We need a wall-mounted DC fast charger for car dealers, fleet yards and small car parks that have three-phase power but no room for a floor cabinet. It serves one car at a time, with a CCS1 or a CHAdeMO inlet and a pack anywhere from 150 to 450 V, and should put at least 20 kWh into it in an hour. Drivers start it with a member card. Staff must be able to stop it at once, and to take it out of use without opening it. Plan on 3,000 a year.

The sites give us 480Y/277 V, 60 Hz on a 50 A circuit, 40 A continuous, with up to 10 kA of fault current. Five AWG6 wires, 6 to 7 mm across, come out of the wall behind the unit in 1 1/4 inch liquid-tight conduit. With its cover shut and leaving out the cables, the cabinet and everything that sticks out of it must fit a space 800 mm wide, 550 mm high and 260 mm out from the wall. Keep it under 55 kg without cables, and make the wall fixing good for 70 kg. It hangs outdoors from -25 to 40 °C and must meet IP55. Each cable needs at least 4 m outside the cabinet, and whatever a driver handles should sit 500 to 1,200 mm above the floor. One technician has to be able to change failed power electronics on the wall, with no piece over 10 kg.

We're a normal electrical enclosure maker: sheet metal, welding, coating, machining and assembly in house, and the usual outside moulders, foundries, extruders, turned-part shops, rubber and foam converters, coil winders and board assemblers.

The designer's answer:

**What the mains and the cars ask**

I set the output at 25 kW, a quarter over the 20 kWh an hour asked. At an estimated 94% efficiency the charger draws 26.6 kW, and 26,600 / (1.73 × 480) = 32 A, inside the 40 A allowed. The remaining 1.6 kW is heat. The DC side is meant for 50 to 500 V and carries up to 65 A to the CCS plug and 60 A to the CHAdeMO plug.

The output must be isolated from the mains. A 60 Hz transformer of this rating would by itself weigh more than the 55 kg allowed, so isolation happens at high frequency.

**Two power modules that one person can lift**

One 25 kW converter would weigh about 16 kg, against a limit of 10 kg. Two modules of 12.5 kW come to about 8 kg each, and one can go on charging at half power if the other fails. Each case is 400 x 166 x 104 mm, without its fixing ears. They lie one above the other on shelves and slide out forwards after their leads and four screws are off.

A module rectifies the mains and boosts it to about 800 V, above the 679 V peak of a 480 V line. It then switches at 240 to 380 kHz into two transformers with their primaries in series, so each sees 400 V. With ten turns on a 366 mm² ferrite leg, the flux at 250 kHz is 400 / (4 × 250,000 × 10 × 0.000366) = 0.11 T. A single transformer with the same turns would run at 0.22 T and lose far more in its core.

The transistors and diodes are clipped to extruded 6063 aluminium sinks over unpierced silicone pads.

**Getting 1.6 kW out and keeping rain in its place**

A sealed cabinet fails by a wide margin. Its free surface is about 0.8 m²; at 6 W/m²K it would run 1,600 / (0.8 × 6) = 330 K over the outside air. Outside air has to pass through. For a 15 K rise the flow is 1,600 / (1.2 × 1,005 × 15) = 0.088 m³/s, or about 320 m³/h.

Bottom-to-top flow would need an open roof under the rain. I take the air from right to left instead: louvres, filter, DC switchgear, module fans, sink fins, two 120 mm fans, second filter, louvres. A gasketed shroud makes those two fans draw from the modules alone, so the rest of the cabinet stays on the cold side. The louvres are pressed inward and open at the top, so water that enters one slides back out. Slots 8 mm wide in both end walls keep fingers out when a filter is off.

**A box that hangs, and a cover that drops**

The chassis is a 1.5 mm steel channel that forms floor, back and roof in one blank, with welded end walls. Its floor stands on a ledge of the 2 mm wall bracket, and hooks hold its back in. I rate the fixing at 80 kg, 785 N. With all of that on the ledge's front edge, 55 mm from the wall, the bend at the wall sees 785 × 55 / (420 × 2² / 6) = 154 MPa. The steel yields at 235 MPa. The 420 mm is the bracket's width less the arch for the mains conduit. The weight itself lies about 125 mm out, so the upper hooks have to hold the cabinet back with 785 × (125 - 55) / 376 = 146 N.

A side-hung door would need 680 mm of free space beside the cabinet to open flat. This cover hinges at its lower edge and turns down by 180°. Two friction hinges give 12 N·m against about 10 N·m from the cover when it is level. The gasket is squeezed from 5 to 3.6 mm, 28%. Draw latches, security screws and an interlock guard what is live behind it.

Stop button and key switch sit on the left side in a gasketed housing. They lie in series with every contactor and relay coil, so either one cuts the modules off from the mains and both plugs off from the bars.

**65 A to one of two cables**

The supply runs through a 50 A breaker rated at 10 kA, then one contactor per module. On the DC side each cable has its own fuse and a relay in each pole, so the idle plug is dead. Bars are tinned copper, 15 x 3 mm: 65 / 45 = 1.4 A/mm² in the full section. The plus bar has an 8.7 mm hole halfway along, but only one module's 33 A passes it, at 33 / 18.9 = 1.7 A/mm². Posts hold the bars 50 mm off the earthed mounting plate.

**Plugs and cables**

Both vehicle faces are fixed by IEC 62196-3. Behind them each plug is a pair of screwed polycarbonate shells round a glass-filled PBT nose. The crimps are potted, because a plug that lives outdoors will take in some water at its button. The CHAdeMO catch is 4 mm stainless with its pivot in line with its tooth, so a pull on the cable does not turn it open. A solenoid bolt blocks its button while charging.

Hanging the plugs on the cabinet would add to its width and put the coils over the louvres. Separate steel holders at each side take the plug at 45° and the coiled cable behind a hoop.

**Processes at 3,000 a year**

- Sheet parts are laser-cut and bent, except the louvred covers, which go to the turret punch, and the small hooks, which are blanked. Press tools for large panels would be slow to change and are not needed at this number.
- Plug shells, noses, retainers and the terminals' base and lid are injection moulded. Their shapes justify tools, and they carry draft and nearly even walls.
- Contacts are turned and silvered; gaskets and insulating films are die-cut.
- Ferrite cores are pressed and fired; the transformers' halves are then ground where they meet.
- Breakers, contactors, relays, fans, hinges, latches, glands, cables and the 24 V supply are bought.

**Order of assembly**

1. Weld and coat the chassis, press in its nuts and standoffs, then fit glands, switches, fans and shroud.
2. Build the mounting plate with switchgear and rack on the bench, and pass it in through the front.
3. Wire the contactors before the board carrier covers them.
4. Build the modules separately and slide them in.
5. Lead the cable's cores through the retainer, crimp the contacts in the open, push the nose over them, pot, and close the shells. Take the cable's other end through its gland, wire it up, and fit the covers.
6. On site, fix bracket and holders, lead the five wires in through the rear gland, hang the cabinet, connect them and close the cover.

**Check against the brief**

- Pack voltage, 150 to 450 V: met at the top, where the transformers' turns give 400 × 12 / 10 = 480 V. How the resonant converter is turned down to 150 V at full current must still be worked out, and then tried.
- 20 kWh in an hour: met for packs from 308 V on CCS and 333 V on CHAdeMO. Missed below that, where the current sets the limit: a 150 V pack gets 150 × 65 = 9.8 kW at most. Before release, the modules, fuses, relays, shunt, cables and the plugs' crimps must be made to carry 20,000 / 150 = 133 A, about twice as much as now, which makes the modules heavier and the cables thicker and stiffer. The model still has the parts for 65 and 60 A, which can stay only if the buyer lets these packs charge more slowly.
- Supply: met, 32 A of 40 A. The breakers are rated for the 10 kA; the contactors and the surge protector behind them are still to be tested at that fault current. The five wires enter by an M50 conduit gland, which reaches 25 mm into the wall and needs a recess there.
- Space: met. Over key, buttons, glands and latches it is 704 wide, 479 high and 235 mm deep; thrown latches raise the height to 505 mm.
- Mass, under 55 kg: not shown yet. It is about 50 kg without cables, holders and plugs included, an estimate to be weighed with the modules and other parts for 133 A, which will add to it and must together add less than 5 kg.
- Wall fixing, 70 kg: met by calculation for the bracket at 80 kg; anchors to be tested in each type of wall.
- Cable: met, about 4.7 m outside the cabinet on each side.
- Reach: met. Grips, plug buttons, card reader and selector buttons lie between about 540 and 1,080 mm, and the coils hang from their holders at about 880 mm. The CCS plug's tail and boot hang below its grip, down to about 465 mm.
- Start by card, and stop and lock-out without opening: met.
- Changing power electronics: to be checked. A module is now estimated at 8 kg; the heavier ones for 133 A must still be shown to stay within 10 kg.
- IP55: to be tested with a hose and dust.
- -25 to 40 °C: to be tested at both ends. At 40 °C I estimate the hottest junction at 122 to 130 °C, and about 7 K more with dirty filters.

Weak spots I accept: the filters need regular cleaning. The large fans come out only after modules, rack and shroud, and the contactors only after the board carrier. Not accepted, and still to be changed: the CHAdeMO cable's swag just touches the floor, where it would chafe. Made 0.2 m shorter it would hang about 0.1 m clear, and leave 4.5 m of cable. The mains filter is calculated and its emissions still have to be measured.

design.py (build123d, millimetres) builds the pieces and their assembly, and ends with product, the parts list, where each made piece names the folder of its shop programs. Its other words: bodies: what moves as one, the first standing still; joins: how the copies of a body hold; joints: a tree, each at 0 in the pose drawn; stops: copies that meet at the end of a range; loops: pins that close a linkage; followers: pushed along until they touch; springs: their two ends; order: each copy with the way it comes from, and how far; show: about six seconds of the product at work; stands: false if it is held, hung or bolted down; mounted: what a wall, door or bench holds; along: threaded on before the wire is fixed; carries: the load of its use; yearly: how many are made in a year; spec: the ratings, loads, sizes and flows of such a product; drives: what moves each axis; tools: tool points with their payload; harnesses: wires and cables with their ends, holds and runs, cut to length. Part 1 of 6:

FILE: design.py
"""Wall-mounted 25 kW DC vehicle charger with a CCS1 and a CHAdeMO cable, and two plug holders."""
import functools
import math
from bisect import bisect
from itertools import accumulate

from build123d import *


# ---- Cabinet. x from its middle, y from the wall (the front is negative), z from the front cover's lower edge.
WIDTH, HEIGHT, DEPTH = 680, 430, 230
CABINET_Z = 928  # above the floor, which the longer swag just touches
SIDES = (-1, 1)
SKIN, THIN, STOUT = 1.5, 1.2, 2  # sheet thicknesses
SEAM = 0.25  # gap at folded corners
CLEAR = {3: 3.4, 4: 4.5, 5: 5.5, 6: 6.6, 8: 9}
CLINCH_HOLE = {3: 4.2, 4: 5.4, 6: 8.7}
STANDOFF_HOLE = {3: 4.2, 5: 7.1}
DEVICE_HOLE, DEVICE_NOTCH = 22.4, (3.3, 13)  # IEC 60947-5-1, 22 mm devices; the notch for their lug is so wide, and reaches so far from the middle
ENTRY_PLAY = 0.4  # EN 62444 gland holes, over the thread

DOOR_DEPTH, DOOR_BEND = 20, 2.5
GASKET_T, GASKET_GAP, GASKET_WIDTH = 5, 3.6, 10
SEAT_HALF, SEAT_W, SEAT_TOP, DRIP_LIP = 259, 18, 406, 12  # the cover's inner frame, which the gasket sits on
BEAM_LOW, BEAM_HIGH, BEAM_DEPTH, BEAM_SLOPE, BEAM_BRIM = 30, 42, 12, 60, 66  # inside the hinge rail's crown, its upper wall's angle, and its upper edge
FASCIA_X, FASCIA_W, FASCIA_H, FASCIA_R, FASCIA_T = -121, 118, 390, 16, 2
BUTTONS = [(FASCIA_X + side * 20, 142) for side in SIDES]
BUTTON_D, DISPLAY_Z, READER_Z = 19, 180, 80
DISPLAY_BOARD_SIZE, DISPLAY_BOARD_Z, DISPLAY_BOARD_GAP = (102, 166), 130, 10
DISPLAY_BOARD_HOLES = [(x, y) for x in (-46, 46) for y in (-78, -10, 78)]
BUTTON_SOCKETS, BUTTON_L = [(-side * 38, -22) for side in SIDES], 30  # on the board, seen from inside
DOOR_EARTH = (-190, 59)  # on the hinge rail
HINGE_X, HINGE_Y, HINGE_Z, HINGE_LENGTH, DOOR_SWING = 130, -224.5, -4, 55, 180
KNUCKLE_D, KNUCKLE_L, HINGE_PIN = 10, 43, 5
HINGE_BASE_T, HINGE_REACH, LEAF_T, LEAF_H, LEAF_GAP, HINGE_PLATE_T = 4, 44, 3, 18, 0.7, 3
HINGE_HOLES = [(side * 19, y) for y in (17, 37) for side in SIDES]
LATCH_X, LATCH_Y, LATCH_PIVOT, LATCH_SWING = 196, -180, 13.5, 50
LATCH_SCREW, LATCH_CLAW, LATCH_FEET = -35, -35, [(side * 17, -5) for side in SIDES]  # from the pivot
LATCH_DRAW, CLAW_L = 3, 10  # how far the claws' ramps pull the cover in, and reach below the pivot

HALF, FLOOR, ROOF, BACK = 286, 2, 416, -20  # chassis, outside
FRONT = -DEPTH + SKIN + STOUT + GASKET_GAP
BUSH_L, BUSH_THREAD, BUSH_LEAD_IN = 12, 9, 1.2  # the cover's flange passes 0.5 above it
RETURN = 24  # flange that the gasket bears on
GLANDS, GLAND_L = [(219, -170), (219, -106)], 47
DATA_PORTS, PORT_L = [(79, -100), (116, -100)], 14
FLOOR_ENTRY = (-232, -150)
REAR_ENTRY, HUB_THREAD, HUB_L = (-95, 39), 10, 45
HUB_SEAL, HUB_NUT, HUB_SEAT, HUB_SQUEEZE = (2, 18), (12, 19), 23, 2.5  # along the supply gland: its free seal, the nut's thread, the conduit's end
HUB_CIRCLE, HUB_BORE, CONDUIT = 8, 5.8, (42, 35, 43)  # the bores squeeze wires of 6.4; the conduit's outside, bore and length
BONDING_STUD = (-250, -70)
CHASSIS_EARTH = (-170, -110)
ANTENNA = (-205, -90)
FLAT_GASKET_T, FLAT_GASKET_GAP, SEALED_NUT_THREAD = 1.5, 1.25, 6.5
MODEM, MODEM_HOLES, SIM_HOLES = (-95, 85), [(0, -30), (0, 30)], [(-24, 0), (24, 0)]
SIM_COVER, SIM_WINDOW = (60, 26, 4), (30, 14, 3)
MODEM_USB, MODEM_AERIAL = (-32, 0, -10), (20, 36, -10)  # its sockets

COVER_X, COVER_FRONT, COVER_BACK, COVER_LAP = 339, -209, -2, 20
COVER_SCREWS = [(side * 275, -107) for side in SIDES]
COVER_DRAINS = [(x, -175) for x in (-25, -43)]  # from the louvred face
LOUVRE_TOP, LOUVRE_PITCH, LOUVRE_FRONT, LOUVRE_W = 403, 25, -199, 14
LOUVRE_LENGTHS = [175] * 12 + [130] * 4
LOUVRE_DEPTHS = [4] + [9] * 15  # the first is shallow, to clear the brake's punch
HOUSING, HOUSING_FACE, HOUSING_CUP, HOUSING_FLANGE = (-46, 67), 50, (46, 96, 6), (50, 124, 4)  # of stop button and key switch, on the outlet wall
HOUSING_SCREWS, HOUSING_WALL = [(x, y) for x in (-16, 16) for y in (-56, 56)], 3
STOP_BUTTON, KEY_SWITCH, SWITCH_L, MUSHROOM_D, KEY_BEZEL = (0, 25), (0, -25), 28, 40, 28  # from the housing's middle
AIR_Y, AIR_Z = -115, (222, 344)  # system fans and inlet windows
FILTER_Z, FILTER_W, FILTER_H, FILTER_T, FILTER_ROOM = 283, 140, 256, 10, 9
FILTER_HOLES = [(x, y) for x in (-81, 81) for y in (-100, 100)]
GRILLE_R, GRILLE_PITCH, GRILLE_SLOT, INLET_SLOT_L = 58, 10, 8, 36
FAN_PITCH, FAN_T = {80: 71.5, 120: 105}, 38
SHROUD_SCREWS = [(AIR_Y + a * FAN_PITCH[120] / 2, z + b * FAN_PITCH[120] / 2) for z, b in zip(AIR_Z, SIDES) for a in SIDES]

# ---- Wall bracket
BRACKET_HALF, BRACKET_DEPTH, BRACKET_TOP, BRACKET_LIP, BRACKET_SILL, LEDGE = 262, 19.5, 385, 10, 22, 55
BRACKET_ANCHORS = [(x, z) for x in (-200, 200) for z in (85, 315)]
LEDGE_SCREWS = [(side * 150, -40) for side in SIDES]
HOOK_X, HOOK_LIFT, BRACKET_WEB, ARCH_R, ARCH_Z, ARCH_FOOT = 248, 16, 8.2, 52, 60, 8
HOOK_SLOT, HOOK_FACE, HOOK_TIP = 4, 14, 18  # below the bracket's flange: its slot's end, the end of a hook's upright face, and its tip

# ---- Mounting plate: x as in the cabinet, y up, z out of the plate toward the front
PLATE_LEFT, PLATE_RIGHT, PLATE_LOW, PLATE_HIGH, PLATE_STANDOFF = -244, 260, 27, 391, 8
PLATE_Y = BACK - PLATE_STANDOFF - STOUT
PLATE_SCREWS = [(-190, 340), (-40, 228), (214, 345), (-237, 38), (10, 34), (248, 60)]
RAIL_Y, RAIL_HEIGHT, POLE = 100, 7.5, 18
MAIN_RAIL, AUX_RAIL = (74, 230), (-198, 90)  # middle, length
RAIL_SCREWS = [(MAIN_RAIL[0] + x, RAIL_Y) for x in (-100, 0, 100)] + [(AUX_RAIL[0] + x, RAIL_Y) for x in (-25, 25)]
SWITCHGEAR_X = [MAIN_RAIL[0] + (k - 1.5) * 3 * POLE for k in range(4)]  # breaker, two contactors, surge protector
SUPPLY_W, END_CLAMP_W = 40, 6
TERMINAL, TERMINAL_PITCH, TERMINAL_FLOOR, TERMINAL_HEIGHT = (-97, 112), 20, 12, 34
TERMINAL_POLES = [(k - 1.5) * TERMINAL_PITCH for k in range(4)]  # N, L3, L2, L1
TERMINAL_FEET, LID_SCREWS, LID_T = [(-48, -20), (48, 20)], [(-48, 0), (48, 0)], 2
LID, LID_SKIRT, LID_SLOT_W, LID_SLOT_H = (111, 68, 4), TERMINAL_HEIGHT - TERMINAL_FLOOR - 0.3, 10, 19
LINK_W, LINK_L, LINK_T, LINK_SCREWS, LINK_SINK = 16, 48, 8, (-15, 15), 9
EARTH_BARS, EARTH_BAR_L, EARTH_WAYS, EARTH_FIXINGS = [((-190, 40), 90), ((238, 104), 0)], 78, (-32, -7, 7, 32), (-19.5, 19.5)  # each bar's middle and angle
DC_COLUMNS, DC_LEVEL, BAR_W, BAR_T = (190, 238), 50, 15, 3  # CCS on the left, CHAdeMO on the right
PLUS_BAR_Y, FUSE_PITCH, RELAY_POLES, RELAY_FEET = 378, 63.5, 11, 25
PLUS_RELAY_Y, SHUNT_Y, MINUS_RELAY_Y = PLUS_BAR_Y - FUSE_PITCH - RELAY_POLES, 222, 180
RELAYS = [(x, y) for y in (PLUS_RELAY_Y, MINUS_RELAY_Y) for x in DC_COLUMNS]
POSTS = [(x, y) for y in (PLUS_BAR_Y, SHUNT_Y) for x in DC_COLUMNS]
RETURN_BOLT = (22, 24)
POST_D, POST_THREAD, SENSE_FUSE_L = 20, 14, 52
CARRIER_LEFT, CARRIER_RIGHT, CARRIER_LOW, CARRIER_HIGH, CARRIER_HEIGHT = 24, 194, 28, 138, 118
CARRIER_FEET, CARRIER_PILLAR = [(204, 42), (204, 124)], (32, 34)
CONTROL, CONTROL_SIZE, CONTROL_GAP, CONTROL_STACK = (113, 85), (145, 100), 10, 25
CONTROL_HOLES = [(x, y) for x in (-67, 67) for y in (-45, 45)]
BOARD_T = 1.6
# The holes of a socket's pegs: from the board's edge, across, and along the edge.
MICRO_FIT, RJ45 = (4.6, 3, [0]), (10.9, 3.25, [-5.7, 5.7])
MICRO_FIT_8, MICRO_FIT_10, MICRO_FIT_16 = ((4.6, 3, [-peg, peg]) for peg in (2.35, 3.85, 8.35))
# A board's edge sockets from J1 on: the angle at which each faces outward, its place along that edge, and its pegs.
SOCKETS = {
    "Controller": {"supply": (90, -18), "fans": (90, -35, MICRO_FIT_8), "modules": (90, -53, MICRO_FIT), "interface": (180, 28, MICRO_FIT), "display": (270, -10),
                   "ethernet": (180, -29, RJ45), "usb": (180, -8), "modem": (0, -5), "inlet": (0, 25)},
    "Interface": {"controller": (180, 28, MICRO_FIT), "ccs": (0, -25, MICRO_FIT), "chademo": (0, 15, MICRO_FIT_10), "interlock": (0, 32),
                  "switches": (90, -55), "contactors": (90, -32), "relays": (90, -2, MICRO_FIT_16), "sense": (90, 36)},
    "Display": {"controller": (180, -62)},
    "Power": {"controller": (270, 298, MICRO_FIT)},
}
COIL_TERMINALS, COIL_PITCH = (22.5, 55), 8  # in the upper face of a rail device's nose
INLET_SENSOR = (156, 140)  # on the inlet wall, below the lower window

# ---- Power modules: x from the outlet end, y from the front, z from the underside
MODULE_L, MODULE_D, MODULE_H, MODULE_T = 400, 166, 104, 1
MODULE_X, MODULE_Y, MODULE_Z = -238, -202, (176, 284)
MODULE_PLAY, EAR_SCREW, EAR_PITCH = 0.5, 14, 70
RACK_X, RACK_Z, RACK_H = MODULE_X + MODULE_L / 2, (sum(MODULE_Z) + MODULE_H) / 2, 218
RACK_HALF, RACK_DEPTH = MODULE_L / 2 + MODULE_PLAY + THIN, PLATE_Y - MODULE_Y - MODULE_T
RACK_FEET = [(-11, y) for y in (-80, 80)]
INTERLOCK = (MODULE_X + MODULE_L + EAR_SCREW, RACK_Z)
SHELF_TIES, TIE_MOUNT_H = [(-120, -150), (60, -150), (0, -80), (0, -110)], 4.5
HINGE_LOOP_X = 170  # where the display cable crosses to the cover
RACK_WINDOW, RACK_WINDOW_OUT = (80, 150, 8), RACK_DEPTH - MODULE_D / 2 - 1  # and its middle, from the plate
DUCT, DUCT_SIZE, DUCT_SEAL_W, WIPER_T = (PLATE_Y - RACK_WINDOW_OUT, RACK_Z), (RACK_WINDOW[1], 204), 6, 2  # from the left cheek to the system fans
SHELF_LIP = 11
TRAY_L = MODULE_L - 4
MODULE_FANS = [MODULE_D / 2 + side * 40.5 for side in SIDES]
HOOD_SCREWS, HOOD_SCREW_Z = (140, 270), 16
HANDLE_PITCH, HANDLE_Z = 96, 70
BLEED_HOLES = [(360, 86 + 18 * k) for k in range(-2, 3)]  # over a window of the shelf
POWER_BOARD, POWER_BOARD_Z, POWER_BOARD_T = (4, 354, 4, 162), 7, 2
POWER_BOARD_HOLES, LINER_T = [(9, 12), (9, 127), (349, 136), (349, 34), (312, 9), (178.5, 10), (178.5, 38), (179, 111)], 0.5
DECK = POWER_BOARD_Z + POWER_BOARD_T
SINK_L, SINK_H, SINK_SPINE, SINK_FIN, SINK_FINS = 162, 86, 8, 30, 16
FIN_ROOT, FIN_TIP, FIN_PITCH, SINK_THREAD = 2, 1.2, 5.5, 8
SINK_X, SINK_Y, SINK_FEET = (96, 262), 123, (-40, 40)
DEVICE_PITCH, DEVICE_Z, DEVICE_T, PAD_T, PAD_OVERHANG = 20, 23, 5, 0.3, 1.5
CLIP_Z, CLIP_W, CLIP_T, CLIP_BITE = SINK_H - FIN_ROOT / 2 - 7.5 * FIN_PITCH, 10, 0.6, 0.3  # a clip's screw lies between two fins
LEGS, LEG_REACH = (-5.45, 0, 5.45), 7.5  # TO-247; the legs are bent forward, for creepage to the earthed sink
DEVICES = [(k - 3.5) * DEVICE_PITCH for k in range(8)]
SWITCHES_EACH, DIODES_EACH = 10, 4  # six boost and four bridge transistors; four rectifiers; the last package is the blocking diode
DEVICE_X = [x for k, x in enumerate(sink + x for sink in SINK_X for x in DEVICES) if k != SWITCHES_EACH]  # an empty place parts the mains from the output
GUIDE_X, GUIDE_T, GUIDE_SCREWS, GUIDE_TAB, GUIDE_TAB_W = SINK_X[1] + SINK_L / 2, 2, [(SINK_SPINE / 2, z) for z in (50, 78)], 54, 12  # the screws go into the sink's end
GUIDE_WINDOWS = [((76, 55), (52, 14)), ((26, 44), (24, 16))]  # middle and size: for transformers and chokes, and for tank and link
SINK_SEAL_W, SINK_SEAL_T = 12, 10
CHOKE_X, CHOKE_Y, CHOKE_Z = (36, 76, 118, 160), 76, 37  # the first is the common-mode choke
RING_OUT, RING_IN, RING_L, RING_BUILD = 57, 35, 28, 4
FILTER_PINS = [(x, y) for x in (-7, 7) for y in (-11, 0, 11)]  # from the choke's middle; each phase goes in on the left
SECTOR_W, SECTOR_GAP, SECTOR_TURNS, SEPARATOR_T, FILTER_BUILD, FILTER_WIRE = 24, 10, (0, 120, 240), 2, 3.5, 2  # the phases of the common-mode choke
BOOST_PINS, TANK_PINS = [FILTER_PINS[0], FILTER_PINS[-1]], [FILTER_PINS[-1], FILTER_PINS[3]]
TANK_CHOKE, TANK_GAP, QUARTERS = (260.5, 24), 3, (0, 90, 180, 270)  # it stands across the other chokes
COIL_PIN_D, COIL_PIN_HOLE, COIL_PIN_L, COIL_PIN_TOP = 2, 1.96, 12, 8
BOBBIN_INNER, BOBBIN_HALF, BOBBIN_FLANGE, BOBBIN_PINS, LITZ_D = 20.3, 21.9, 43.3, (23.5, 5), 3.2  # the pins: to either side along the axis, and across it
ETD_HALF, ETD_WINDOW, ETD_LEG, CORE_GAP = 31, 22, 21.6, 0.6
BOBBIN_TUBE, LAYER_T, WRAP_T, TAPE_L, MARGIN, LEAD_DROP = 25, 3.8, 0.5, 40.4, 7, 18.5  # the windings' ends go down to the pins in the margins
PRIMARY, SECONDARY = (-1, BOBBIN_TUBE), (1, BOBBIN_TUBE + 2 * (LAYER_T + WRAP_T))  # the end of the bobbin that a winding's pins are at, and its bore
TRANSFORMER_X, TRANSFORMER_Y, TRANSFORMER_Z = (216, 281), 76, 30
MODULE_AMPS, PRIMARY_AMPS, SECONDARY_AMPS, SWITCHING_HZ = 16, 23, 19, 250000
LINK_CAPACITORS, LINK_BOX, LINK_PINS = [(153, 23.5), (204, 23.5)], (42, 35, 50), [(a * 18.75, b * 5.1) for a in SIDES for b in SIDES]
OUTPUT_CAPACITORS, OUTPUT_BOX, OUTPUT_PINS = [(329, 57), (329, 91)], (22, 31.5, 37), [(0, side * 13.75) for side in SIDES]
AC_HEADER, SIGNAL_HEADER, DC_HEADER, HEADER_PITCH = 36, SOCKETS["Power"]["controller"][1], 330, 10.16
HEADER_PINS, FILM_PIN_HOLE = 16, 1.5  # behind a header's face; for a capacitor
MAINS_FUSES, FUSE_CLIPS = [(76, 11 + 13.5 * k) for k in range(3)], [(x, 0) for x in (-17.1, -9.5, 9.5, 17.1)]
FAN_SOCKET = (349, 69)  # the second figure to either side of the middle

# ---- Holders: x from the middle, y from the wall, z from the lower edge
HOLDER_X, HOLDER_Z = (-560, 633), CABINET_Z - 234
HOLDER_W, HOLDER_H, HOLDER_D, HOOP_W, HOOP_R = 104, 222, 120, 25, 24
SADDLE_Z, KNEE_Z, HEEL = 134, 79, 45
HOLDER_ANCHORS = (58, 96)
SOCKET_TILT, SOCKET_Y, SOCKET_Z = 45, -70, 91
SOCKET_FLANGE, SOCKET_WALL, SOCKET_R = 4, 3, 1.2
CCS_SOCKET_L, CHADEMO_SOCKET_L, CHADEMO_DROP, SOCKET_PLAY = 38, 46, 18, 0.2
CCS_HOOK, CHADEMO_HOOK = 17, 14  # from the shoulder to the catching face
CCS_SOCKET_HOLES = [(-32, 14), (32, 14), (-24, -68), (24, -68)]
CHADEMO_SOCKET_HOLES = [(x, y) for y in (32, -32) for x in (-32, 32)]

# ---- Plugs, seen from the side: x from the shoulder back to the handle, y toward the latch, z across the parting
WALL, DRAFT = 2.5, 1
CABLE_D, TAIL_ANGLE, BOOT_L, BOOT_NECK = 24, -63, 42, 30
JACKET_END, DRAIN_D = 24, 4  # the jacket ends that far inside the tail
RIB_T, RIB_H, RIB_DRAFT, TONGUE_H, ROOT_R = 1.2, 3, 0.6, 1.8, 0.7
PILOT_D, SCREW_FLOOR, CCS_CLAMP_FLOOR, CHADEMO_CLAMP_FLOOR = 2.4, 2.5, 17.8, 18.2  # for the shells' tapping screws
CLAMP_BACK, CLAMP_W, CLAMP_T, CLAMP_BITE, CLAMP_TEETH = 13, 10, 3, 0.4, (-2.5, 2.5)
CLAMP_SCREWS = [(0, side * 17.5) for side in SIDES]
# A row: the back's point, the belly's point, half width, fullness, and how much it narrows toward the back.
CCS_ROWS = (((-2, 36), (-2, -65), 36, 4, 0.4), ((20, 38), (20, -67), 36.5, 3.8, 0.42), ((45, 38), (42, -67), 35, 3.4, 0.42),
            ((75, 34), (66, -60), 31, 3, 0.35), ((102, 26), (88, -46), 25, 2.8, 0.2), ((126, 17), (110, -35), 20, 2.7, 0.08),
            ((152, 4), (131, -38), 18, 2.6, 0), ((182, -15), (157, -51), 17.5, 2.6, 0), ((213, -38), (181, -69), 18, 2.7, 0),
            ((237, -63), (191, -97), 20.5, 3.2, 0), ((251, -86), (201, -116), 21, 3.5, 0), ((262, -107), (209, -134), 21, 3.5, 0))
CCS_TAIL, CCS_STUD, CCS_STUD_R = (234.5, -118.5), (6, 21, 20.5), 5.5  # a round stud on each flank, at the shoulder
CCS_RIDGE = ((0.5, 25), (0.5, 42), (6, 45), (40, 44.5), (69, 40), (69, 25))
CCS_RIDGE_ROOM = ((30, 29.2), (30, 41.8), (40, 41.8), (66, 37.8), (66, 29.2))
# A boss: its place, how far beyond the parting the left shell's tube meets the right shell's stub, and the floor of the stub's hole.
CCS_BOSSES = ((44, -54, 16, 27), (83, -38, 11, 20), (132, 1, 4, 14.5), (207, -103, 7, 17.5), (238, -86, 7, 17.5))
CCS_RIBS = (((26, -70), (26, 8)), ((62, -68), (68, 8)), ((98, -44), (106, 4)), ((131, -40), (153, 6)), ((156, -53), (183, -13)), ((180, -70), (214, -37)))
CCS_PIVOT, CCS_PRESS, CCS_SPRING = (24, 33), 6, (57, 13)
CCS_SWITCH, CHADEMO_SWITCH, MICROSWITCH_SIZE, MICROSWITCH_TRAVEL = (42, 13), (72, 11), (12.8, 6, 10, 2.4), 3
# SAE J1772 / IEC 62196-3 configuration EE
J1772_OUT, J1772_IN, J1772_L = 43.8, 35.2, 33.5
J1772_POWER, J1772_PILOTS, J1772_EARTH = [(-7.85, 6.8), (7.85, 6.8)], [(-10.65, -5.6), (10.65, -5.6)], [(0, -10.6)]
CCS_DC_DROP, CCS_DC_PITCH, CCS_LOBE = 40.5, 27, 28
CCS_DC = [(side * CCS_DC_PITCH / 2, -CCS_DC_DROP) for side in SIDES]
NOSE_FRONT, NOSE_BACK, RETAINER_BACK = 3.3, 6.3, 8.8  # the flange and the contact retainer, which the shells grip together
SHROUD_R = 0.6  # where a nose meets its flange, and the plug's bending is greatest
POWER_SHANK, POWER_COLLAR, COLLAR_Z, CONTACT_PLAY = 12.6, 14, 4.3, 0.1
SEAL_Z, SEAL_GROOVE, SEAL_ROOT = 2.2, 2, 10.3  # for an O-ring 10 x 1.5
POWER_BARREL, EARTH_BARREL, SIGNAL_BARREL = (9, 6.8, 17), (6.2, 4.5, 12), (3, 1.4, 8)  # outside, bore, length, for AWG4, 10 and 0.75 mm2
POWER_SOCKET, EARTH_SOCKET, PILOT_SOCKET = (11.8, 8.2, 26), (4.8, 3, 27), (3.4, 1.7, 20)  # outside, bore, depth, for pins of 8, 2.8 and 1.5
POWER_CROWN, EARTH_CROWN, PILOT_CROWN, CROWN_T = (9, 7.4, 14), (3.6, 2.4, 10), (2.2, 1.2, 7), 0.15  # outside, waist and length of the springs that grip these pins
CROWN_TIGHT = 0.08  # by which their rings spring against the socket
SOCKET_TIP = 4 - J1772_L
CUP_TOP, CUP_WALL, POTTING_TOP, CORE_D = 28, 1.8, 27, {POWER_BARREL: 8.5, EARTH_BARREL: 6.55, SIGNAL_BARREL: 2.35}  # resin seals the crimps and the ends of their cores
THERMISTOR, THERMISTOR_D, THERMISTOR_L, RETURN_LEAD = (0, -CCS_DC_DROP), 5, 10, (0, -6.5)  # the last is the latch switch's, beside the earth's barrel
EARTH_BODY, EARTH_COLLAR, SIGNAL_BODY = 5.2, 8, 4
# A tube of the CCS nose: places, outside, mouth, and the contact's body, shank and collar.
CCS_TUBES = ((J1772_POWER, 10.5, 4, EARTH_BODY, EARTH_BODY + 0.6, EARTH_COLLAR), (J1772_EARTH, 9.6, 3.2, EARTH_BODY, EARTH_BODY + 0.6, EARTH_COLLAR),
             (J1772_PILOTS, 7.2, 2, SIGNAL_BODY, SIGNAL_BODY + 0.6, SIGNAL_BODY + 0.6), (CCS_DC, 17, 8.6, POWER_SOCKET[0] + 2 * CONTACT_PLAY, POWER_SHANK, POWER_COLLAR))

CHADEMO_ROWS = (((-2, 41), (-2, -41), 41, 2.2, 0), ((20, 43.5), (20, -42), 41, 2.25, 0), ((50, 45.5), (44, -43), 40, 2.35, 0),
                ((85, 44), (68, -49), 34, 2.6, 0), ((125, 36), (88, -59), 25, 3.4, 0), ((161, 20), (104, -72), 21.5, 4.2, 0.15),
                ((198, -10), (122, -90), 22, 4.4, 0.3), ((224, -42), (139, -107), 23, 4.4, 0.36), ((242, -78), (153, -122.5), 23, 4.4, 0.38))
CHADEMO_TAIL = (175, -108)
DRAINS = {CCS_TAIL: -24.8, CHADEMO_TAIL: -68.3}  # from the cable to the lowest inner corner of a parked plug
GRIP_HOLE, GRIP_HOLE_W = ((135, -20), (174, -57)), 32
CHADEMO_BOSSES = ((42, -31, 16, 26.5), (78, -41, 11, 21.5), (166, 3, 4, 13.8), (218, -58, 3, 13), (134, -90, 6, 16.5))
CHADEMO_RIBS = (((28, -47), (28, 18)), ((56, -50), (62, 48)), ((91, -65), (100, 10)), ((112, -84), (143, -44)), ((167, -31), (196, -2)))
WINDOW_ARC, WINDOW_X, WINDOW_W = ((2, 45.1), (13, 43.5), (24, 38.5)), 41, 5  # its outer face, from the parting across the right shell
CHADEMO_WINDOW = (WINDOW_X, WINDOW_X + WINDOW_W, 35, 50, -WINDOW_ARC[2][0], -WINDOW_ARC[0][0])
PANE_PLAY = 0.15  # for the glue and the gate's stub
BUTTON_FRONT, BUTTON_REAR, BEAD_W, BEAD_H = 111, 148, 2, 0.6  # of its opening, and the bead round it
SCALLOP, SCALLOP_SKEW = ((30, 44), (77, 31.5), (135, 22.6)), 12  # the hollow in each flank, which leaves a crease toward the back
PIP, PIP_R, PIP_PROUD, PIP_HOLLOW = ((116, 14, 24.1), (128, 11.5, 21.9)), 7, 1.7, 1.1  # the line on each flank that the finger pip rises from
CATCH_PIVOT, ROCKER_PIVOT, ROCKER_FORK, ROCKER_PRESS = (20, 36), (92, 28), (58, 28), 7.5
CATCH_T, CATCH_PIN, CATCH_BOSS = 4, 5, 9
CHADEMO_SPRING, HEEL_R = (115, 8), 6
SOLENOID, SOLENOID_SIZE, SOLENOID_FACE, SOLENOID_STROKE, LOCK_BOLT = (88, 4), (12, 9, 20), 2.6, 4.6, 4  # it lies across the plug, its face that far from the parting
LAMP, LAMP_ANGLE = (236, -65.7), 23.5
KEY_W, KEY_R = 6, 37  # guides the nose into its socket, and keeps it and the retainer from turning in the shells
# IEC 62196-3 configuration AA
CHADEMO_OUT, CHADEMO_L = 69.8, 40
CHADEMO_POWER = [(side * 20, 0) for side in SIDES]
CHADEMO_CLUSTERS = [(0, side * 12) for side in SIDES]
CHADEMO_SIGNALS = [(x, y + dy) for _, y in CHADEMO_CLUSTERS[::-1] for x, dy in ((0, 4.25), (4.25, 0), (-4.25, 0), (0, -4.25))]  # pins 1 to 4 and 7 to 10
EARTH_PIN, POWER_PIN, SIGNAL_PIN = (1.6, 35), (9, 32), (1.6, 29)  # across, and from the shoulder to the tip: they mate in this order
PIN_NECK, CLUSTER_FLOOR = 2.4, (-20, -17.5)
SPRING_D, SPRING_WIRE, SPRING_FITTED, SPRING_FREE, SPRING_COILS = 7, 0.7, 14, 19, 7

# ---- Charging cables, CCS first, in the cabinet's frame: a swag and two turns over the holder; then the bight that hangs free up to the plug
COILS = [[(216, -168, -360), (189, -155, -572), (118, -135, -724), (-54, -105, -850), (-245, -79, -886), (-424, -52, -852), (-558, -32, -762), (-640, -20, -630), (-675, -20, -426),
          (-668, -20, -197), (-628, -23, -81), (-568, -26, -46), (-509, -28, -79), (-464, -28, -211), (-457, -30, -434), (-488, -40, -575), (-573, -52, -631), (-651, -58, -560),
          (-667, -58, -400), (-660, -58, -212), (-626, -58, -86), (-565, -60, -49), (-503.5, -62, -86.5), (-455, -78, -210), (-423, -120, -400), (-415, -154, -525),
          (-413, -180, -623), (-422, -183, -667)],
         [(218, -106, -380), (233, -94, -607), (294, -74, -780), (375, -58, -877), (486, -42, -916), (612, -30, -849), (689, -22, -703), (727, -20, -505), (727, -20, -255),
          (698, -24, -98), (628, -26, -41), (559, -26, -94), (531, -26, -258), (533, -26, -490), (562, -31, -619), (637, -48, -665), (706, -58, -591), (726, -60, -400),
          (719, -60, -215), (696.5, -60, -96), (629, -60, -48), (565, -60, -95), (535, -60, -257), (532, -58, -440), (529, -48, -590), (526, -44, -680),
          (526, -45, -716), (540, -69, -769)]]
BIGHT_WAYS = ((-0.42, 0.15, -0.9), (0.39, -0.73, -0.57))  # in which each leaves its coil
BIGHTS, BIGHT_LENGTHS = [[(-496, -152, -720), (-560, -140, -594)], [(567, -111, -793), (633, -150, -686)]], (435, 502)
JACKET_BORE, LAY_STEP = 19, 20


# ======== Features that many pieces share

def block(x0, x1, y0, y1, z0, z1, mode=Mode.ADD):
    with Locations(((x0 + x1) / 2, (y0 + y1) / 2, (z0 + z1) / 2)):
        Box(abs(x1 - x0), abs(y1 - y0), abs(z1 - z0), mode=mode)


def pegs(d, start, end, places=((0, 0),), plane=Plane.XY, mode=Mode.ADD):
    """Cylinders square to a plane, from one height over it to another."""
    with Locations(*[plane.location * Pos(x, y, (start + end) / 2) for x, y in places]):
        Cylinder(d / 2, abs(end - start), mode=mode)


def holes(d, start, end, places=((0, 0),), plane=Plane.XY):
    pegs(d, start, end, places, plane, Mode.SUBTRACT)


def cones(d0, d1, z0, z1, places=((0, 0),), mode=Mode.ADD):
    """Drafted pegs or cores: d0 across at z0, d1 at the higher z1."""
    with Locations(*[(x, y, (z0 + z1) / 2) for x, y in places]):
        Cone(d0 / 2, d1 / 2, z1 - z0, mode=mode)


def hexagon(flats, z0, z1, mode=Mode.ADD):
    with BuildSketch(Plane.XY.offset(z0)) as outline:
        RegularPolygon(flats / 2, 6, major_radius=False)
    extrude(outline.sketch, z1 - z0, mode=mode)


def figure(points, plane=Plane.XY):
    """A closed outline; a third number rounds its corner."""
    with BuildSketch(plane) as outline:
        corners = [p[:2] for p in points]
        area = sum(a[0] * b[1] - b[0] * a[1] for a, b in zip(corners, corners[1:] + corners[:1]))
        Polygon(*(corners if area > 0 else corners[::-1]), align=None)
        for radius in sorted({p[2] for p in points if len(p) == 3}):
            fillet([min(outline.vertices(), key=lambda v: math.dist((v.X, v.Y), p[:2])) for p in points if p[2:] == (radius,)], radius)
    return outline.sketch


def turned(points, mode=Mode.ADD):
    """A profile of (radius, z), turned about Z."""
    revolve(figure(points, Plane.XZ), Axis.Z, mode=mode)


def pocket(corners, z, depth, radius):
    """Cored down from that height, with draft and rounded corners."""
    with BuildPart() as core:
        extrude(figure(corners, Plane.XY.offset(z)), -depth, taper=DRAFT)
        fillet(core.edges().filter_by_position(Axis.Z, -z, z - 0.01), radius)
    add(core.part, mode=Mode.SUBTRACT)


def level(piece, z):
    """The flat faces at that height."""
    return piece.faces().filter_by(Plane.XY).filter_by_position(Axis.Z, z - 0.01, z + 0.01)


def roots(piece, z, radius):
    """Blends whatever stands on those faces into them."""
    fillet([edge for face in level(piece, z) for edge in face.inner_wires().edges()], radius)


def folded(plane, points, t, start, end, radius=None):
    """Bent sheet: one face runs through the points, the metal lies to their left, and it reaches from start to end over the plane."""
    radius = radius or t
    path = [Vector(*p) for p in points]
    ways = [(b - a).normalized() for a, b in zip(path, path[1:])]
    lefts = [Vector(-w.Y, w.X) for w in ways]
    near, far = [points[0]], [tuple(path[0] + lefts[0] * t)[:2]]
    for p, a, b in zip(path[1:], lefts, lefts[1:]):
        q, turns_left = p + (a + b) * (t / (1 + a.dot(b))), a.cross(b).Z > 0
        near.append((p.X, p.Y, radius + t * turns_left))
        far.append((q.X, q.Y, radius + t * (not turns_left)))
    outline = [*near, points[-1], tuple(path[-1] + lefts[-1] * t)[:2], *far[::-1]]
    extrude(figure(outline, plane.offset(start)), end - start, dir=plane.z_dir)


def square(pitch, x=0, y=0):
    return [(x + a * pitch / 2, y + b * pitch / 2) for a in SIDES for b in SIDES]


def about(centre, places):
    return [(centre[0] + x, centre[1] + y) for x, y in places]


def swung(point, pivot, angle):
    """Where a point comes to lie when turned anticlockwise about a pivot."""
    return tuple(Vector(*pivot) + (Vector(*point) - Vector(*pivot)).rotate(Axis.Z, angle))[:2]


def lean(length, angle=DRAFT):
    """What draft takes off a diameter over a length."""
    return 2 * length * math.tan(math.radians(angle))


# ======== Enclosure

def make_chassis():
    """Back, roof and floor in one blank, with return flanges for the gasket."""
    floor, roof, back = (FLOOR, FLOOR + SKIN), (ROOF - SKIN, ROOF), (-BACK, SKIN - BACK)
    with BuildPart() as chassis:
        folded(Plane.YZ, [(FRONT, FLOOR + RETURN), (FRONT, FLOOR), (BACK, FLOOR), (BACK, ROOF), (FRONT, ROOF), (FRONT, ROOF - RETURN)], SKIN, -HALF, HALF)
        holes(40 + ENTRY_PLAY, *floor, GLANDS)
        holes(25 + ENTRY_PLAY, *floor, DATA_PORTS)
        holes(50 + ENTRY_PLAY, *floor, [FLOOR_ENTRY])
        holes(6, *floor, [BONDING_STUD, CHASSIS_EARTH])
        holes(CLINCH_HOLE[6], *floor, LEDGE_SCREWS)
        holes(CLINCH_HOLE[4], *floor, COVER_SCREWS)
        holes(CLEAR[4], *floor, [p for side in SIDES for p in about((side * HINGE_X, HINGE_Y), HINGE_HOLES)])
        holes(CLINCH_HOLE[4], *roof, COVER_SCREWS + [p for side in SIDES for p in about((side * LATCH_X, LATCH_Y), LATCH_FEET)])
        holes(12 + ENTRY_PLAY, *roof, [ANTENNA])
        holes(50 + ENTRY_PLAY, *back, [REAR_ENTRY], Plane.XZ)
        holes(STANDOFF_HOLE[5], *back, PLATE_SCREWS, Plane.XZ)
    return chassis.part


def end_wall():
    """Welded into the chassis' right end all round; x = 0 is its outer face."""
    low, high, front, back = FLOOR + SKIN, ROOF - SKIN, FRONT + SKIN, BACK - SKIN
    with BuildPart() as wall:
        extrude(figure([(front, low, SKIN), (back, low, SKIN), (back, high, SKIN), (front, high, SKIN)], Plane.YZ), -SKIN)
        block(-SKIN, 0, FRONT, FRONT + 3 * SKIN, FLOOR + RETURN - SKIN, ROOF - RETURN + SKIN, Mode.SUBTRACT)
        folded(Plane.XY, [(-RETURN, FRONT), (0, FRONT), (0, FRONT + RETURN)], SKIN, FLOOR + RETURN, ROOF - RETURN)
        holes(CLINCH_HOLE[4], -SKIN, 0, about((AIR_Y, FILTER_Z), FILTER_HOLES), Plane.YZ)
    return wall.part


def make_inlet_wall():
    """Its slots keep fingers from the DC bars when the filter is out."""
    with BuildPart() as wall:
        add(end_wall())
        holes(CLEAR[3], -SKIN, 0, about(MODEM, MODEM_HOLES + SIM_HOLES), Plane.YZ)
        with BuildSketch(Plane.YZ):
            with Locations(*[(AIR_Y, z) for z in AIR_Z]):
                with GridLocations(GRILLE_PITCH, INLET_SLOT_L + 3, 13, 3):
                    SlotOverall(INLET_SLOT_L, GRILLE_SLOT, rotation=90)
            with Locations(MODEM):
                RectangleRounded(*SIM_WINDOW)
        extrude(amount=-SKIN, mode=Mode.SUBTRACT)
    return wall.part


def make_outlet_wall():
    """Its slots are the finger guards of the system fans."""
    with BuildPart() as wall:
        add(end_wall())
        mirror(about=Plane.YZ, mode=Mode.REPLACE)
        holes(CLEAR[4], 0, SKIN, [p for z in AIR_Z for p in square(FAN_PITCH[120], AIR_Y, z)], Plane.YZ)
        holes(16, 0, SKIN, [HOUSING], Plane.YZ)
        holes(CLINCH_HOLE[4], 0, SKIN, about(HOUSING, HOUSING_SCREWS), Plane.YZ)
        with BuildSketch(Plane.YZ):
            for y in (k * GRILLE_PITCH for k in range(-5, 6)):
                with Locations(*[(AIR_Y + y, z) for z in AIR_Z]):
                    SlotOverall(2 * round(math.sqrt(GRILLE_R ** 2 - y ** 2)), GRILLE_SLOT, rotation=90)
        extrude(amount=SKIN, mode=Mode.SUBTRACT)
    return wall.part


def make_front_cover():
    """Flanged at the top and the sides, open below so that rain runs off. y = 0 is its face."""
    bend, half = DOOR_BEND + SKIN, WIDTH / 2
    with BuildPart() as cover:
        folded(Plane.XY, [(-half, DOOR_DEPTH), (-half, 0), (half, 0), (half, DOOR_DEPTH)], SKIN, 0, HEIGHT - bend, DOOR_BEND)
        folded(Plane.YZ, [(DOOR_DEPTH, HEIGHT), (0, HEIGHT), (0, HEIGHT - DOOR_DEPTH)], SKIN, bend - half, half - bend, DOOR_BEND)
        block(SKIN + SEAM - half, half - SKIN - SEAM, bend, DOOR_DEPTH, HEIGHT - SKIN, HEIGHT)
        claw = DEPTH + LATCH_Y + LATCH_CLAW
        for side in SIDES:
            block(side * half, side * (half - SKIN), bend, DOOR_DEPTH, HEIGHT - bend, HEIGHT)
            for x in (side * LATCH_X - 10, side * LATCH_X + 10):
                block(x - 3, x + 3, claw - LATCH_DRAW - 3, claw, HEIGHT - SKIN, HEIGHT, Mode.SUBTRACT)
            holes(CLEAR[4], HEIGHT - SKIN, HEIGHT, [(side * LATCH_X, DEPTH + LATCH_Y + LATCH_SCREW)])
        holes(BUTTON_D + 0.3, -SKIN, 0, BUTTONS, Plane.XZ)
        holes(STANDOFF_HOLE[3], -SKIN, 0, about((FASCIA_X, DISPLAY_BOARD_Z), DISPLAY_BOARD_HOLES), Plane.XZ)
        with BuildSketch(Plane.XZ):  # windows for the display and the card reader
            with Locations((FASCIA_X, DISPLAY_Z)):
                RectangleRounded(68, 36, 2)
            with Locations((FASCIA_X, READER_Z)):
                RectangleRounded(70, 50, 4)
        extrude(amount=-SKIN, mode=Mode.SUBTRACT)
    return cover.part


def make_hinge_rail():
    """With the cover's skin its hat makes a closed beam, which spreads the hinges' torque over the whole width. y = 0 lies on the skin."""
    notch, foot = DISPLAY_BOARD_SIZE[0] / 2 + 2, BEAM_HIGH + BEAM_DEPTH / math.tan(math.radians(BEAM_SLOPE))
    with BuildPart() as rail:
        folded(Plane.YZ, [(0, BEAM_BRIM), (0, foot), (BEAM_DEPTH, BEAM_HIGH), (BEAM_DEPTH, BEAM_LOW), (0, BEAM_LOW), (0, FLOOR)], STOUT, -SEAT_HALF, SEAT_HALF)
        with Locations(Pos(FASCIA_X, 0, foot) * Rot(BEAM_SLOPE, 0, 0)):  # the brim gives way to the card reader and the display board's standoffs
            block(-notch, notch, -STOUT, BEAM_LOW, -2.5 * STOUT, BEAM_LOW, Mode.SUBTRACT)
        holes(4, -STOUT, 0, [DOOR_EARTH], Plane.XZ)
    return rail.part


def make_top_rail():
    """Its lip reaches under the chassis' flange and catches what drips off the gasket when the cover is opened."""
    with BuildPart() as rail:
        folded(Plane.YZ, [(0, SEAT_TOP), (0, SEAT_TOP - SEAT_W), (DRIP_LIP, SEAT_TOP - SEAT_W)], STOUT, -SEAT_HALF, SEAT_HALF)
    return rail.part


def make_cover_stile():
    """Carries the gasket from rail to rail."""
    with BuildPart() as stile:
        block(-SEAT_W / 2, SEAT_W / 2, 0, STOUT, FLOOR, SEAT_TOP)
    return stile.part


def make_hinge_plate():
    """Tapped for a hinge's screws; it doubles the chassis' floor above it. y = 0 is the hinge's axis."""
    with BuildPart() as plate:
        extrude(figure([(-30, 7, 3), (30, 7, 3), (30, 70, 12), (-30, 70, 12)]), HINGE_PLATE_T)
        holes(4, 0, HINGE_PLATE_T, HINGE_HOLES)
    return plate.part


def make_fascia():
    """Smoked polycarbonate: the display shines through it."""
    with BuildPart() as fascia:
        with BuildSketch():
            RectangleRounded(FASCIA_W, FASCIA_H, FASCIA_R)
        extrude(amount=FASCIA_T)
        holes(BUTTON_D + 0.3, 0, FASCIA_T, about((-FASCIA_X, -HEIGHT / 2), BUTTONS))
    return fascia.part


def make_cover_gasket():
    wide, high = 2 * (HALF - RETURN + 1), ROOF - FLOOR - 2 * (RETURN - 1)
    with BuildPart() as gasket:
        with BuildSketch():
            RectangleRounded(wide + 2 * GASKET_WIDTH, high + 2 * GASKET_WIDTH, GASKET_WIDTH + 2)
            RectangleRounded(wide, high, 2, mode=Mode.SUBTRACT)
        extrude(amount=GASKET_T)
    return gasket.part


def inlet_pan():
    """The right side cover without its louvres; x = 0 is its face."""
    bend, low, high, wall = 2 * THIN, FLOOR - THIN - SEAM, ROOF + THIN, HALF - COVER_X
    with BuildPart() as pan:
        folded(Plane.XZ, [(wall - COVER_LAP, low), (0, low), (0, high), (wall - COVER_LAP, high)], THIN, bend - COVER_BACK, -COVER_FRONT - bend)
        folded(Plane.XY, [(wall + 1, COVER_FRONT), (0, COVER_FRONT), (0, COVER_BACK), (wall + 1, COVER_BACK)], THIN, low + bend, high - bend)
        for y in (COVER_FRONT, COVER_BACK - THIN):
            block(wall + 1, -bend, y, y + THIN, low, high)
        holes(CLEAR[4], low, high, about((-COVER_X, 0), COVER_SCREWS[1:]))
        holes(6, low, low + THIN, COVER_DRAINS)
    return pan.part


def outlet_pan():
    """The left one, which comes off over the stop button and the key switch."""
    with BuildPart() as pan:
        add(inlet_pan())
        mirror(about=Plane.YZ, mode=Mode.REPLACE)
        for d, place in ((MUSHROOM_D, STOP_BUTTON), (KEY_BEZEL, KEY_SWITCH)):
            holes(d + 2, 0, THIN, about(HOUSING, [place]), Plane.YZ)
    return pan.part


def louvres(inward):
    """Pressed inward, and open at the top."""
    for x, mode in ((inward * THIN, Mode.ADD), (0, Mode.SUBTRACT)):
        for k, (length, deep) in enumerate(zip(LOUVRE_LENGTHS, LOUVRE_DEPTHS)):
            root = Plane((x, LOUVRE_FRONT + length * (inward > 0), LOUVRE_TOP - k * LOUVRE_PITCH - LOUVRE_W), x_dir=(0, -inward, 0), z_dir=(0, 0, 1))
            add(Solid.make_wedge(length, deep, LOUVRE_W, deep, LOUVRE_W, length - deep, LOUVRE_W, root), mode=mode)


def make_inlet_cover():
    with BuildPart() as cover:
        add(inlet_pan())
        louvres(-1)
    return cover.part


def make_outlet_cover():
    with BuildPart() as cover:
        add(outlet_pan())
        louvres(1)
    return cover.part


def make_filter_frame():
    inner, brim, top = FILTER_W / 2, FILTER_W / 2 + 18, FILTER_H / 2
    with BuildPart() as frame:
        folded(Plane.XZ, [(-brim, 0), (-inner, 0), (-inner, FILTER_ROOM), (inner, FILTER_ROOM), (inner, 0), (brim, 0)], THIN, THIN - top, top - THIN)
        folded(Plane.YZ, [(-top, 1), (-top, FILTER_ROOM), (top, FILTER_ROOM), (top, 1)], THIN, -30, 30)
        with BuildSketch(Plane.XY.offset(FILTER_ROOM)):
            with GridLocations(64, 59, 2, 4):
                RectangleRounded(60, 55, 4)
        extrude(amount=THIN, mode=Mode.SUBTRACT)
        holes(CLEAR[4], 0, THIN, FILTER_HOLES)
    return frame.part


def make_filter_mat():
    with BuildPart() as mat:
        with BuildSketch():
            RectangleRounded(FILTER_W - 1, FILTER_H, 3)
        extrude(amount=FILTER_T)
    return mat.part


def make_sim_cover():
    with BuildPart() as cover:
        with BuildSketch():
            RectangleRounded(*SIM_COVER)
        extrude(amount=THIN)
        holes(CLEAR[3], 0, THIN, SIM_HOLES)
    return cover.part


def flat_gasket(outline, window, screw, places):
    with BuildPart() as gasket:
        with BuildSketch():
            RectangleRounded(*outline)
            RectangleRounded(*window, mode=Mode.SUBTRACT)
        extrude(amount=FLAT_GASKET_T)
        holes(CLEAR[screw], 0, FLAT_GASKET_T, places)
    return gasket.part


def make_sim_gasket():
    return flat_gasket(SIM_COVER, SIM_WINDOW, 3, SIM_HOLES)


def housing_room():
    wide, high, radius = HOUSING_CUP
    return wide - 2 * HOUSING_WALL, high - 2 * HOUSING_WALL, radius - HOUSING_WALL


def make_housing_gasket():
    return flat_gasket(HOUSING_FLANGE, housing_room(), 4, HOUSING_SCREWS)

def make_switch_housing():
    """Keeps the backs of stop button and key switch dry behind the louvres, and takes a socket of 38 over their nuts; z = 0 lies on its gasket."""
    face = HOUSING_FACE - FLAT_GASKET_GAP
    with BuildPart() as housing:
        for outline, high in ((HOUSING_FLANGE, HOUSING_WALL), (HOUSING_CUP, face)):
            with BuildSketch():
                RectangleRounded(*outline)
            extrude(amount=high, taper=DRAFT)
        roots(housing, HOUSING_WALL, ROOT_R)
        fillet(level(housing, face).edges(), HOUSING_WALL)
        with BuildSketch():
            RectangleRounded(*housing_room())
        extrude(amount=face - HOUSING_WALL, taper=RIB_DRAFT, mode=Mode.SUBTRACT)
        fillet(level(housing, face - HOUSING_WALL).edges(), ROOT_R)
        holes(DEVICE_HOLE, face - HOUSING_WALL, face, [STOP_BUTTON, KEY_SWITCH])
        for x, y in (STOP_BUTTON, KEY_SWITCH):
            block(x - DEVICE_NOTCH[0] / 2, x + DEVICE_NOTCH[0] / 2, y, y + DEVICE_NOTCH[1], face - HOUSING_WALL, face, Mode.SUBTRACT)
        holes(CLEAR[4], 0, HOUSING_WALL, HOUSING_SCREWS)
    return housing.part


def make_wall_bracket():
    """A flanged plate with slots for the hooks, an arch for the rear entry and a ledge that the chassis stands on."""
    front, sill, rim = -BRACKET_DEPTH, BRACKET_SILL - STOUT, BRACKET_HALF + 6
    with BuildPart() as bracket:
        folded(Plane.YZ, [(-LEDGE, FLOOR - STOUT), (front + STOUT, FLOOR - STOUT), (front + STOUT, sill), (0, sill), (0, BRACKET_TOP), (front, BRACKET_TOP), (front, BRACKET_TOP - BRACKET_LIP)],
               STOUT, -BRACKET_HALF, BRACKET_HALF)
        folded(Plane.XY, [(rim + 14, front + STOUT), (rim, front + STOUT), (rim, 0), (-rim, 0), (-rim, front + STOUT), (-rim - 14, front + STOUT)], STOUT, BRACKET_SILL + 8, BRACKET_TOP - 26)
        for side in SIDES:
            for z in (BRACKET_SILL, BRACKET_TOP):
                block(side * HOOK_X - 5, side * HOOK_X + 5, front, -BRACKET_WEB, z - HOOK_SLOT, z + 4, Mode.SUBTRACT)
        holes(2 * ARCH_R, 0, STOUT, [(REAR_ENTRY[0], ARCH_Z)], Plane.XZ)
        block(REAR_ENTRY[0] - ARCH_R, REAR_ENTRY[0] + ARCH_R, front, 0, ARCH_FOOT, ARCH_Z, Mode.SUBTRACT)
        block(REAR_ENTRY[0] - 1, REAR_ENTRY[0] + 1, -LEDGE, 0, 0, ARCH_FOOT, Mode.SUBTRACT)  # a relief parts the ledge under the arch
        holes(CLEAR[8], 0, STOUT, BRACKET_ANCHORS, Plane.XZ)
        holes(CLEAR[6], 0, FLOOR, LEDGE_SCREWS)
    return bracket.part


def make_hook():
    """y = 0 lies on the chassis' back, z = 0 level with the bracket's flange; the nose drops behind the bracket's lip, and bears on it squarely until it is lifted by 10."""
    with BuildPart() as hook:
        folded(Plane.XY, [(-15, 0), (1, 0), (1, 11)], STOUT, 3, 23)
        extrude(figure([(4.5, 3), (11, 3), (11, -HOOK_TIP, 2), (6, -HOOK_TIP), (2.7, -HOOK_FACE), (2.7, -2), (4.5, 0)], Plane.YZ), STOUT / 2, both=True)
    return hook.part


def make_display_board():
    with BuildPart() as board:
        with BuildSketch():
            RectangleRounded(*DISPLAY_BOARD_SIZE, 3)
            with Locations((0, BUTTONS[0][1] - DISPLAY_BOARD_Z)):
                SlotCenterToCenter(BUTTONS[1][0] - BUTTONS[0][0], 32, mode=Mode.SUBTRACT)
        extrude(amount=BOARD_T)
        holes(3.2, 0, BOARD_T, DISPLAY_BOARD_HOLES)
    return board.part


# ======== Mounting plate, rack and switchgear

def rack_screws():
    return [(RACK_X + side * (RACK_HALF + x), RACK_Z + y) for side in SIDES for x, y in RACK_FEET]


def relay_screws():
    return [(x, y + side * RELAY_FEET) for x, y in RELAYS for side in SIDES]


def make_mounting_plate():
    notch = [(REAR_ENTRY[0] - 40, PLATE_LOW, 2), (REAR_ENTRY[0] - 40, 83, 10), (REAR_ENTRY[0] + 40, 83, 10), (REAR_ENTRY[0] + 40, PLATE_LOW, 2)]
    with BuildPart() as plate:
        extrude(figure([(PLATE_LEFT, PLATE_LOW, 4), *notch, (PLATE_RIGHT, PLATE_LOW, 4), (PLATE_RIGHT, PLATE_HIGH, 4), (PLATE_LEFT, PLATE_HIGH, 4)]), -STOUT)
        holes(CLEAR[5], -STOUT, 0, PLATE_SCREWS)
        holes(CLEAR[6], -STOUT, 0, POSTS)
        holes(4, -STOUT, 0, plate_taps())
    return plate.part


def earth_bar_screws():
    return [swung((middle[0], middle[1] + y), middle, angle) for middle, angle in EARTH_BARS for y in EARTH_FIXINGS]


def plate_taps():
    return rack_screws() + relay_screws() + RAIL_SCREWS + about(TERMINAL, TERMINAL_FEET) + CARRIER_FEET + earth_bar_screws() + [CARRIER_PILLAR]


def cheek_taps():
    x = MODULE_L / 2 + EAR_SCREW - RACK_HALF
    return [(x, 0)] + [(x, z + MODULE_H / 2 - RACK_Z + side * EAR_PITCH / 2) for z in MODULE_Z for side in SIDES]


def make_rack_cheek():
    """x = 0 is its inner face. The foot turns inward, the front flange outward; air passes through its windows."""
    with BuildPart() as cheek:
        folded(Plane.XZ, [(-18, 0), (STOUT, 0), (STOUT, RACK_DEPTH - STOUT), (20, RACK_DEPTH - STOUT)], STOUT, -RACK_H / 2, RACK_H / 2)
        with BuildSketch(Plane.YZ):
            with Locations(*[(z + MODULE_H / 2 - RACK_Z, RACK_WINDOW_OUT) for z in MODULE_Z]):
                RectangleRounded(*RACK_WINDOW)
        extrude(amount=STOUT, mode=Mode.SUBTRACT)
        holes(CLEAR[4], 0, STOUT, RACK_FEET)
        holes(4, RACK_DEPTH - STOUT, RACK_DEPTH, cheek_taps())
    return cheek.part


def make_rack_shelf():
    """z = 0 is the face that a module slides on, between the two lips."""
    with BuildPart() as shelf:
        folded(Plane.XZ, [(-RACK_HALF, SHELF_LIP), (-RACK_HALF, -THIN), (RACK_HALF, -THIN), (RACK_HALF, SHELF_LIP)], THIN, 6, RACK_DEPTH - 4)
        with BuildSketch():
            with Locations(*[(x, -RACK_DEPTH / 2) for x in (-90, 90)]):
                RectangleRounded(150, 100, 10)
        extrude(amount=-THIN, mode=Mode.SUBTRACT)
    return shelf.part


def make_board_carrier():
    """Holds the controllers in front of the contactors; its leg parts mains from DC."""
    top = CARRIER_HEIGHT
    with BuildPart() as carrier:
        folded(Plane.XZ, [(CARRIER_LEFT, top), (CARRIER_RIGHT - STOUT, top), (CARRIER_RIGHT - STOUT, 0), (CARRIER_RIGHT + 18, 0)], STOUT, -CARRIER_HIGH, -CARRIER_LOW)
        holes(CLEAR[4], 0, STOUT, CARRIER_FEET)
        holes(CLEAR[4], top, top + STOUT, [CARRIER_PILLAR])
        holes(STANDOFF_HOLE[3], top, top + STOUT, about(CONTROL, CONTROL_HOLES))
    return carrier.part


def duct_outline(grow=0):
    with BuildSketch() as outline:
        with Locations(DUCT):
            RectangleRounded(DUCT_SIZE[0] + 2 * grow, DUCT_SIZE[1] + 2 * grow, 2 + grow)
    return outline.sketch


def make_fan_shroud():
    """On the intakes of both system fans, so that they draw from the modules alone and the rest of the cabinet stays on the cold side."""
    with BuildPart() as shroud:
        with BuildSketch():
            add(duct_outline(DUCT_SEAL_W))
            with Locations((AIR_Y, sum(AIR_Z) / 2)):
                RectangleRounded(120, AIR_Z[1] - AIR_Z[0] + 120, 4)
        extrude(amount=THIN)
        with BuildSketch():
            with Locations(*[(AIR_Y, z) for z in AIR_Z]):
                Circle(GRILLE_R)
            add(duct_outline(), mode=Mode.INTERSECT)
        extrude(amount=THIN, mode=Mode.SUBTRACT)
        holes(CLEAR[4], 0, THIN, SHROUD_SCREWS)
    return shroud.part


def make_shroud_gasket():
    """Closes the shroud on the rack's left cheek, round both windows."""
    with BuildPart() as gasket:
        extrude(duct_outline(DUCT_SEAL_W), GASKET_T)
        extrude(duct_outline(), GASKET_T, mode=Mode.SUBTRACT)
    return gasket.part
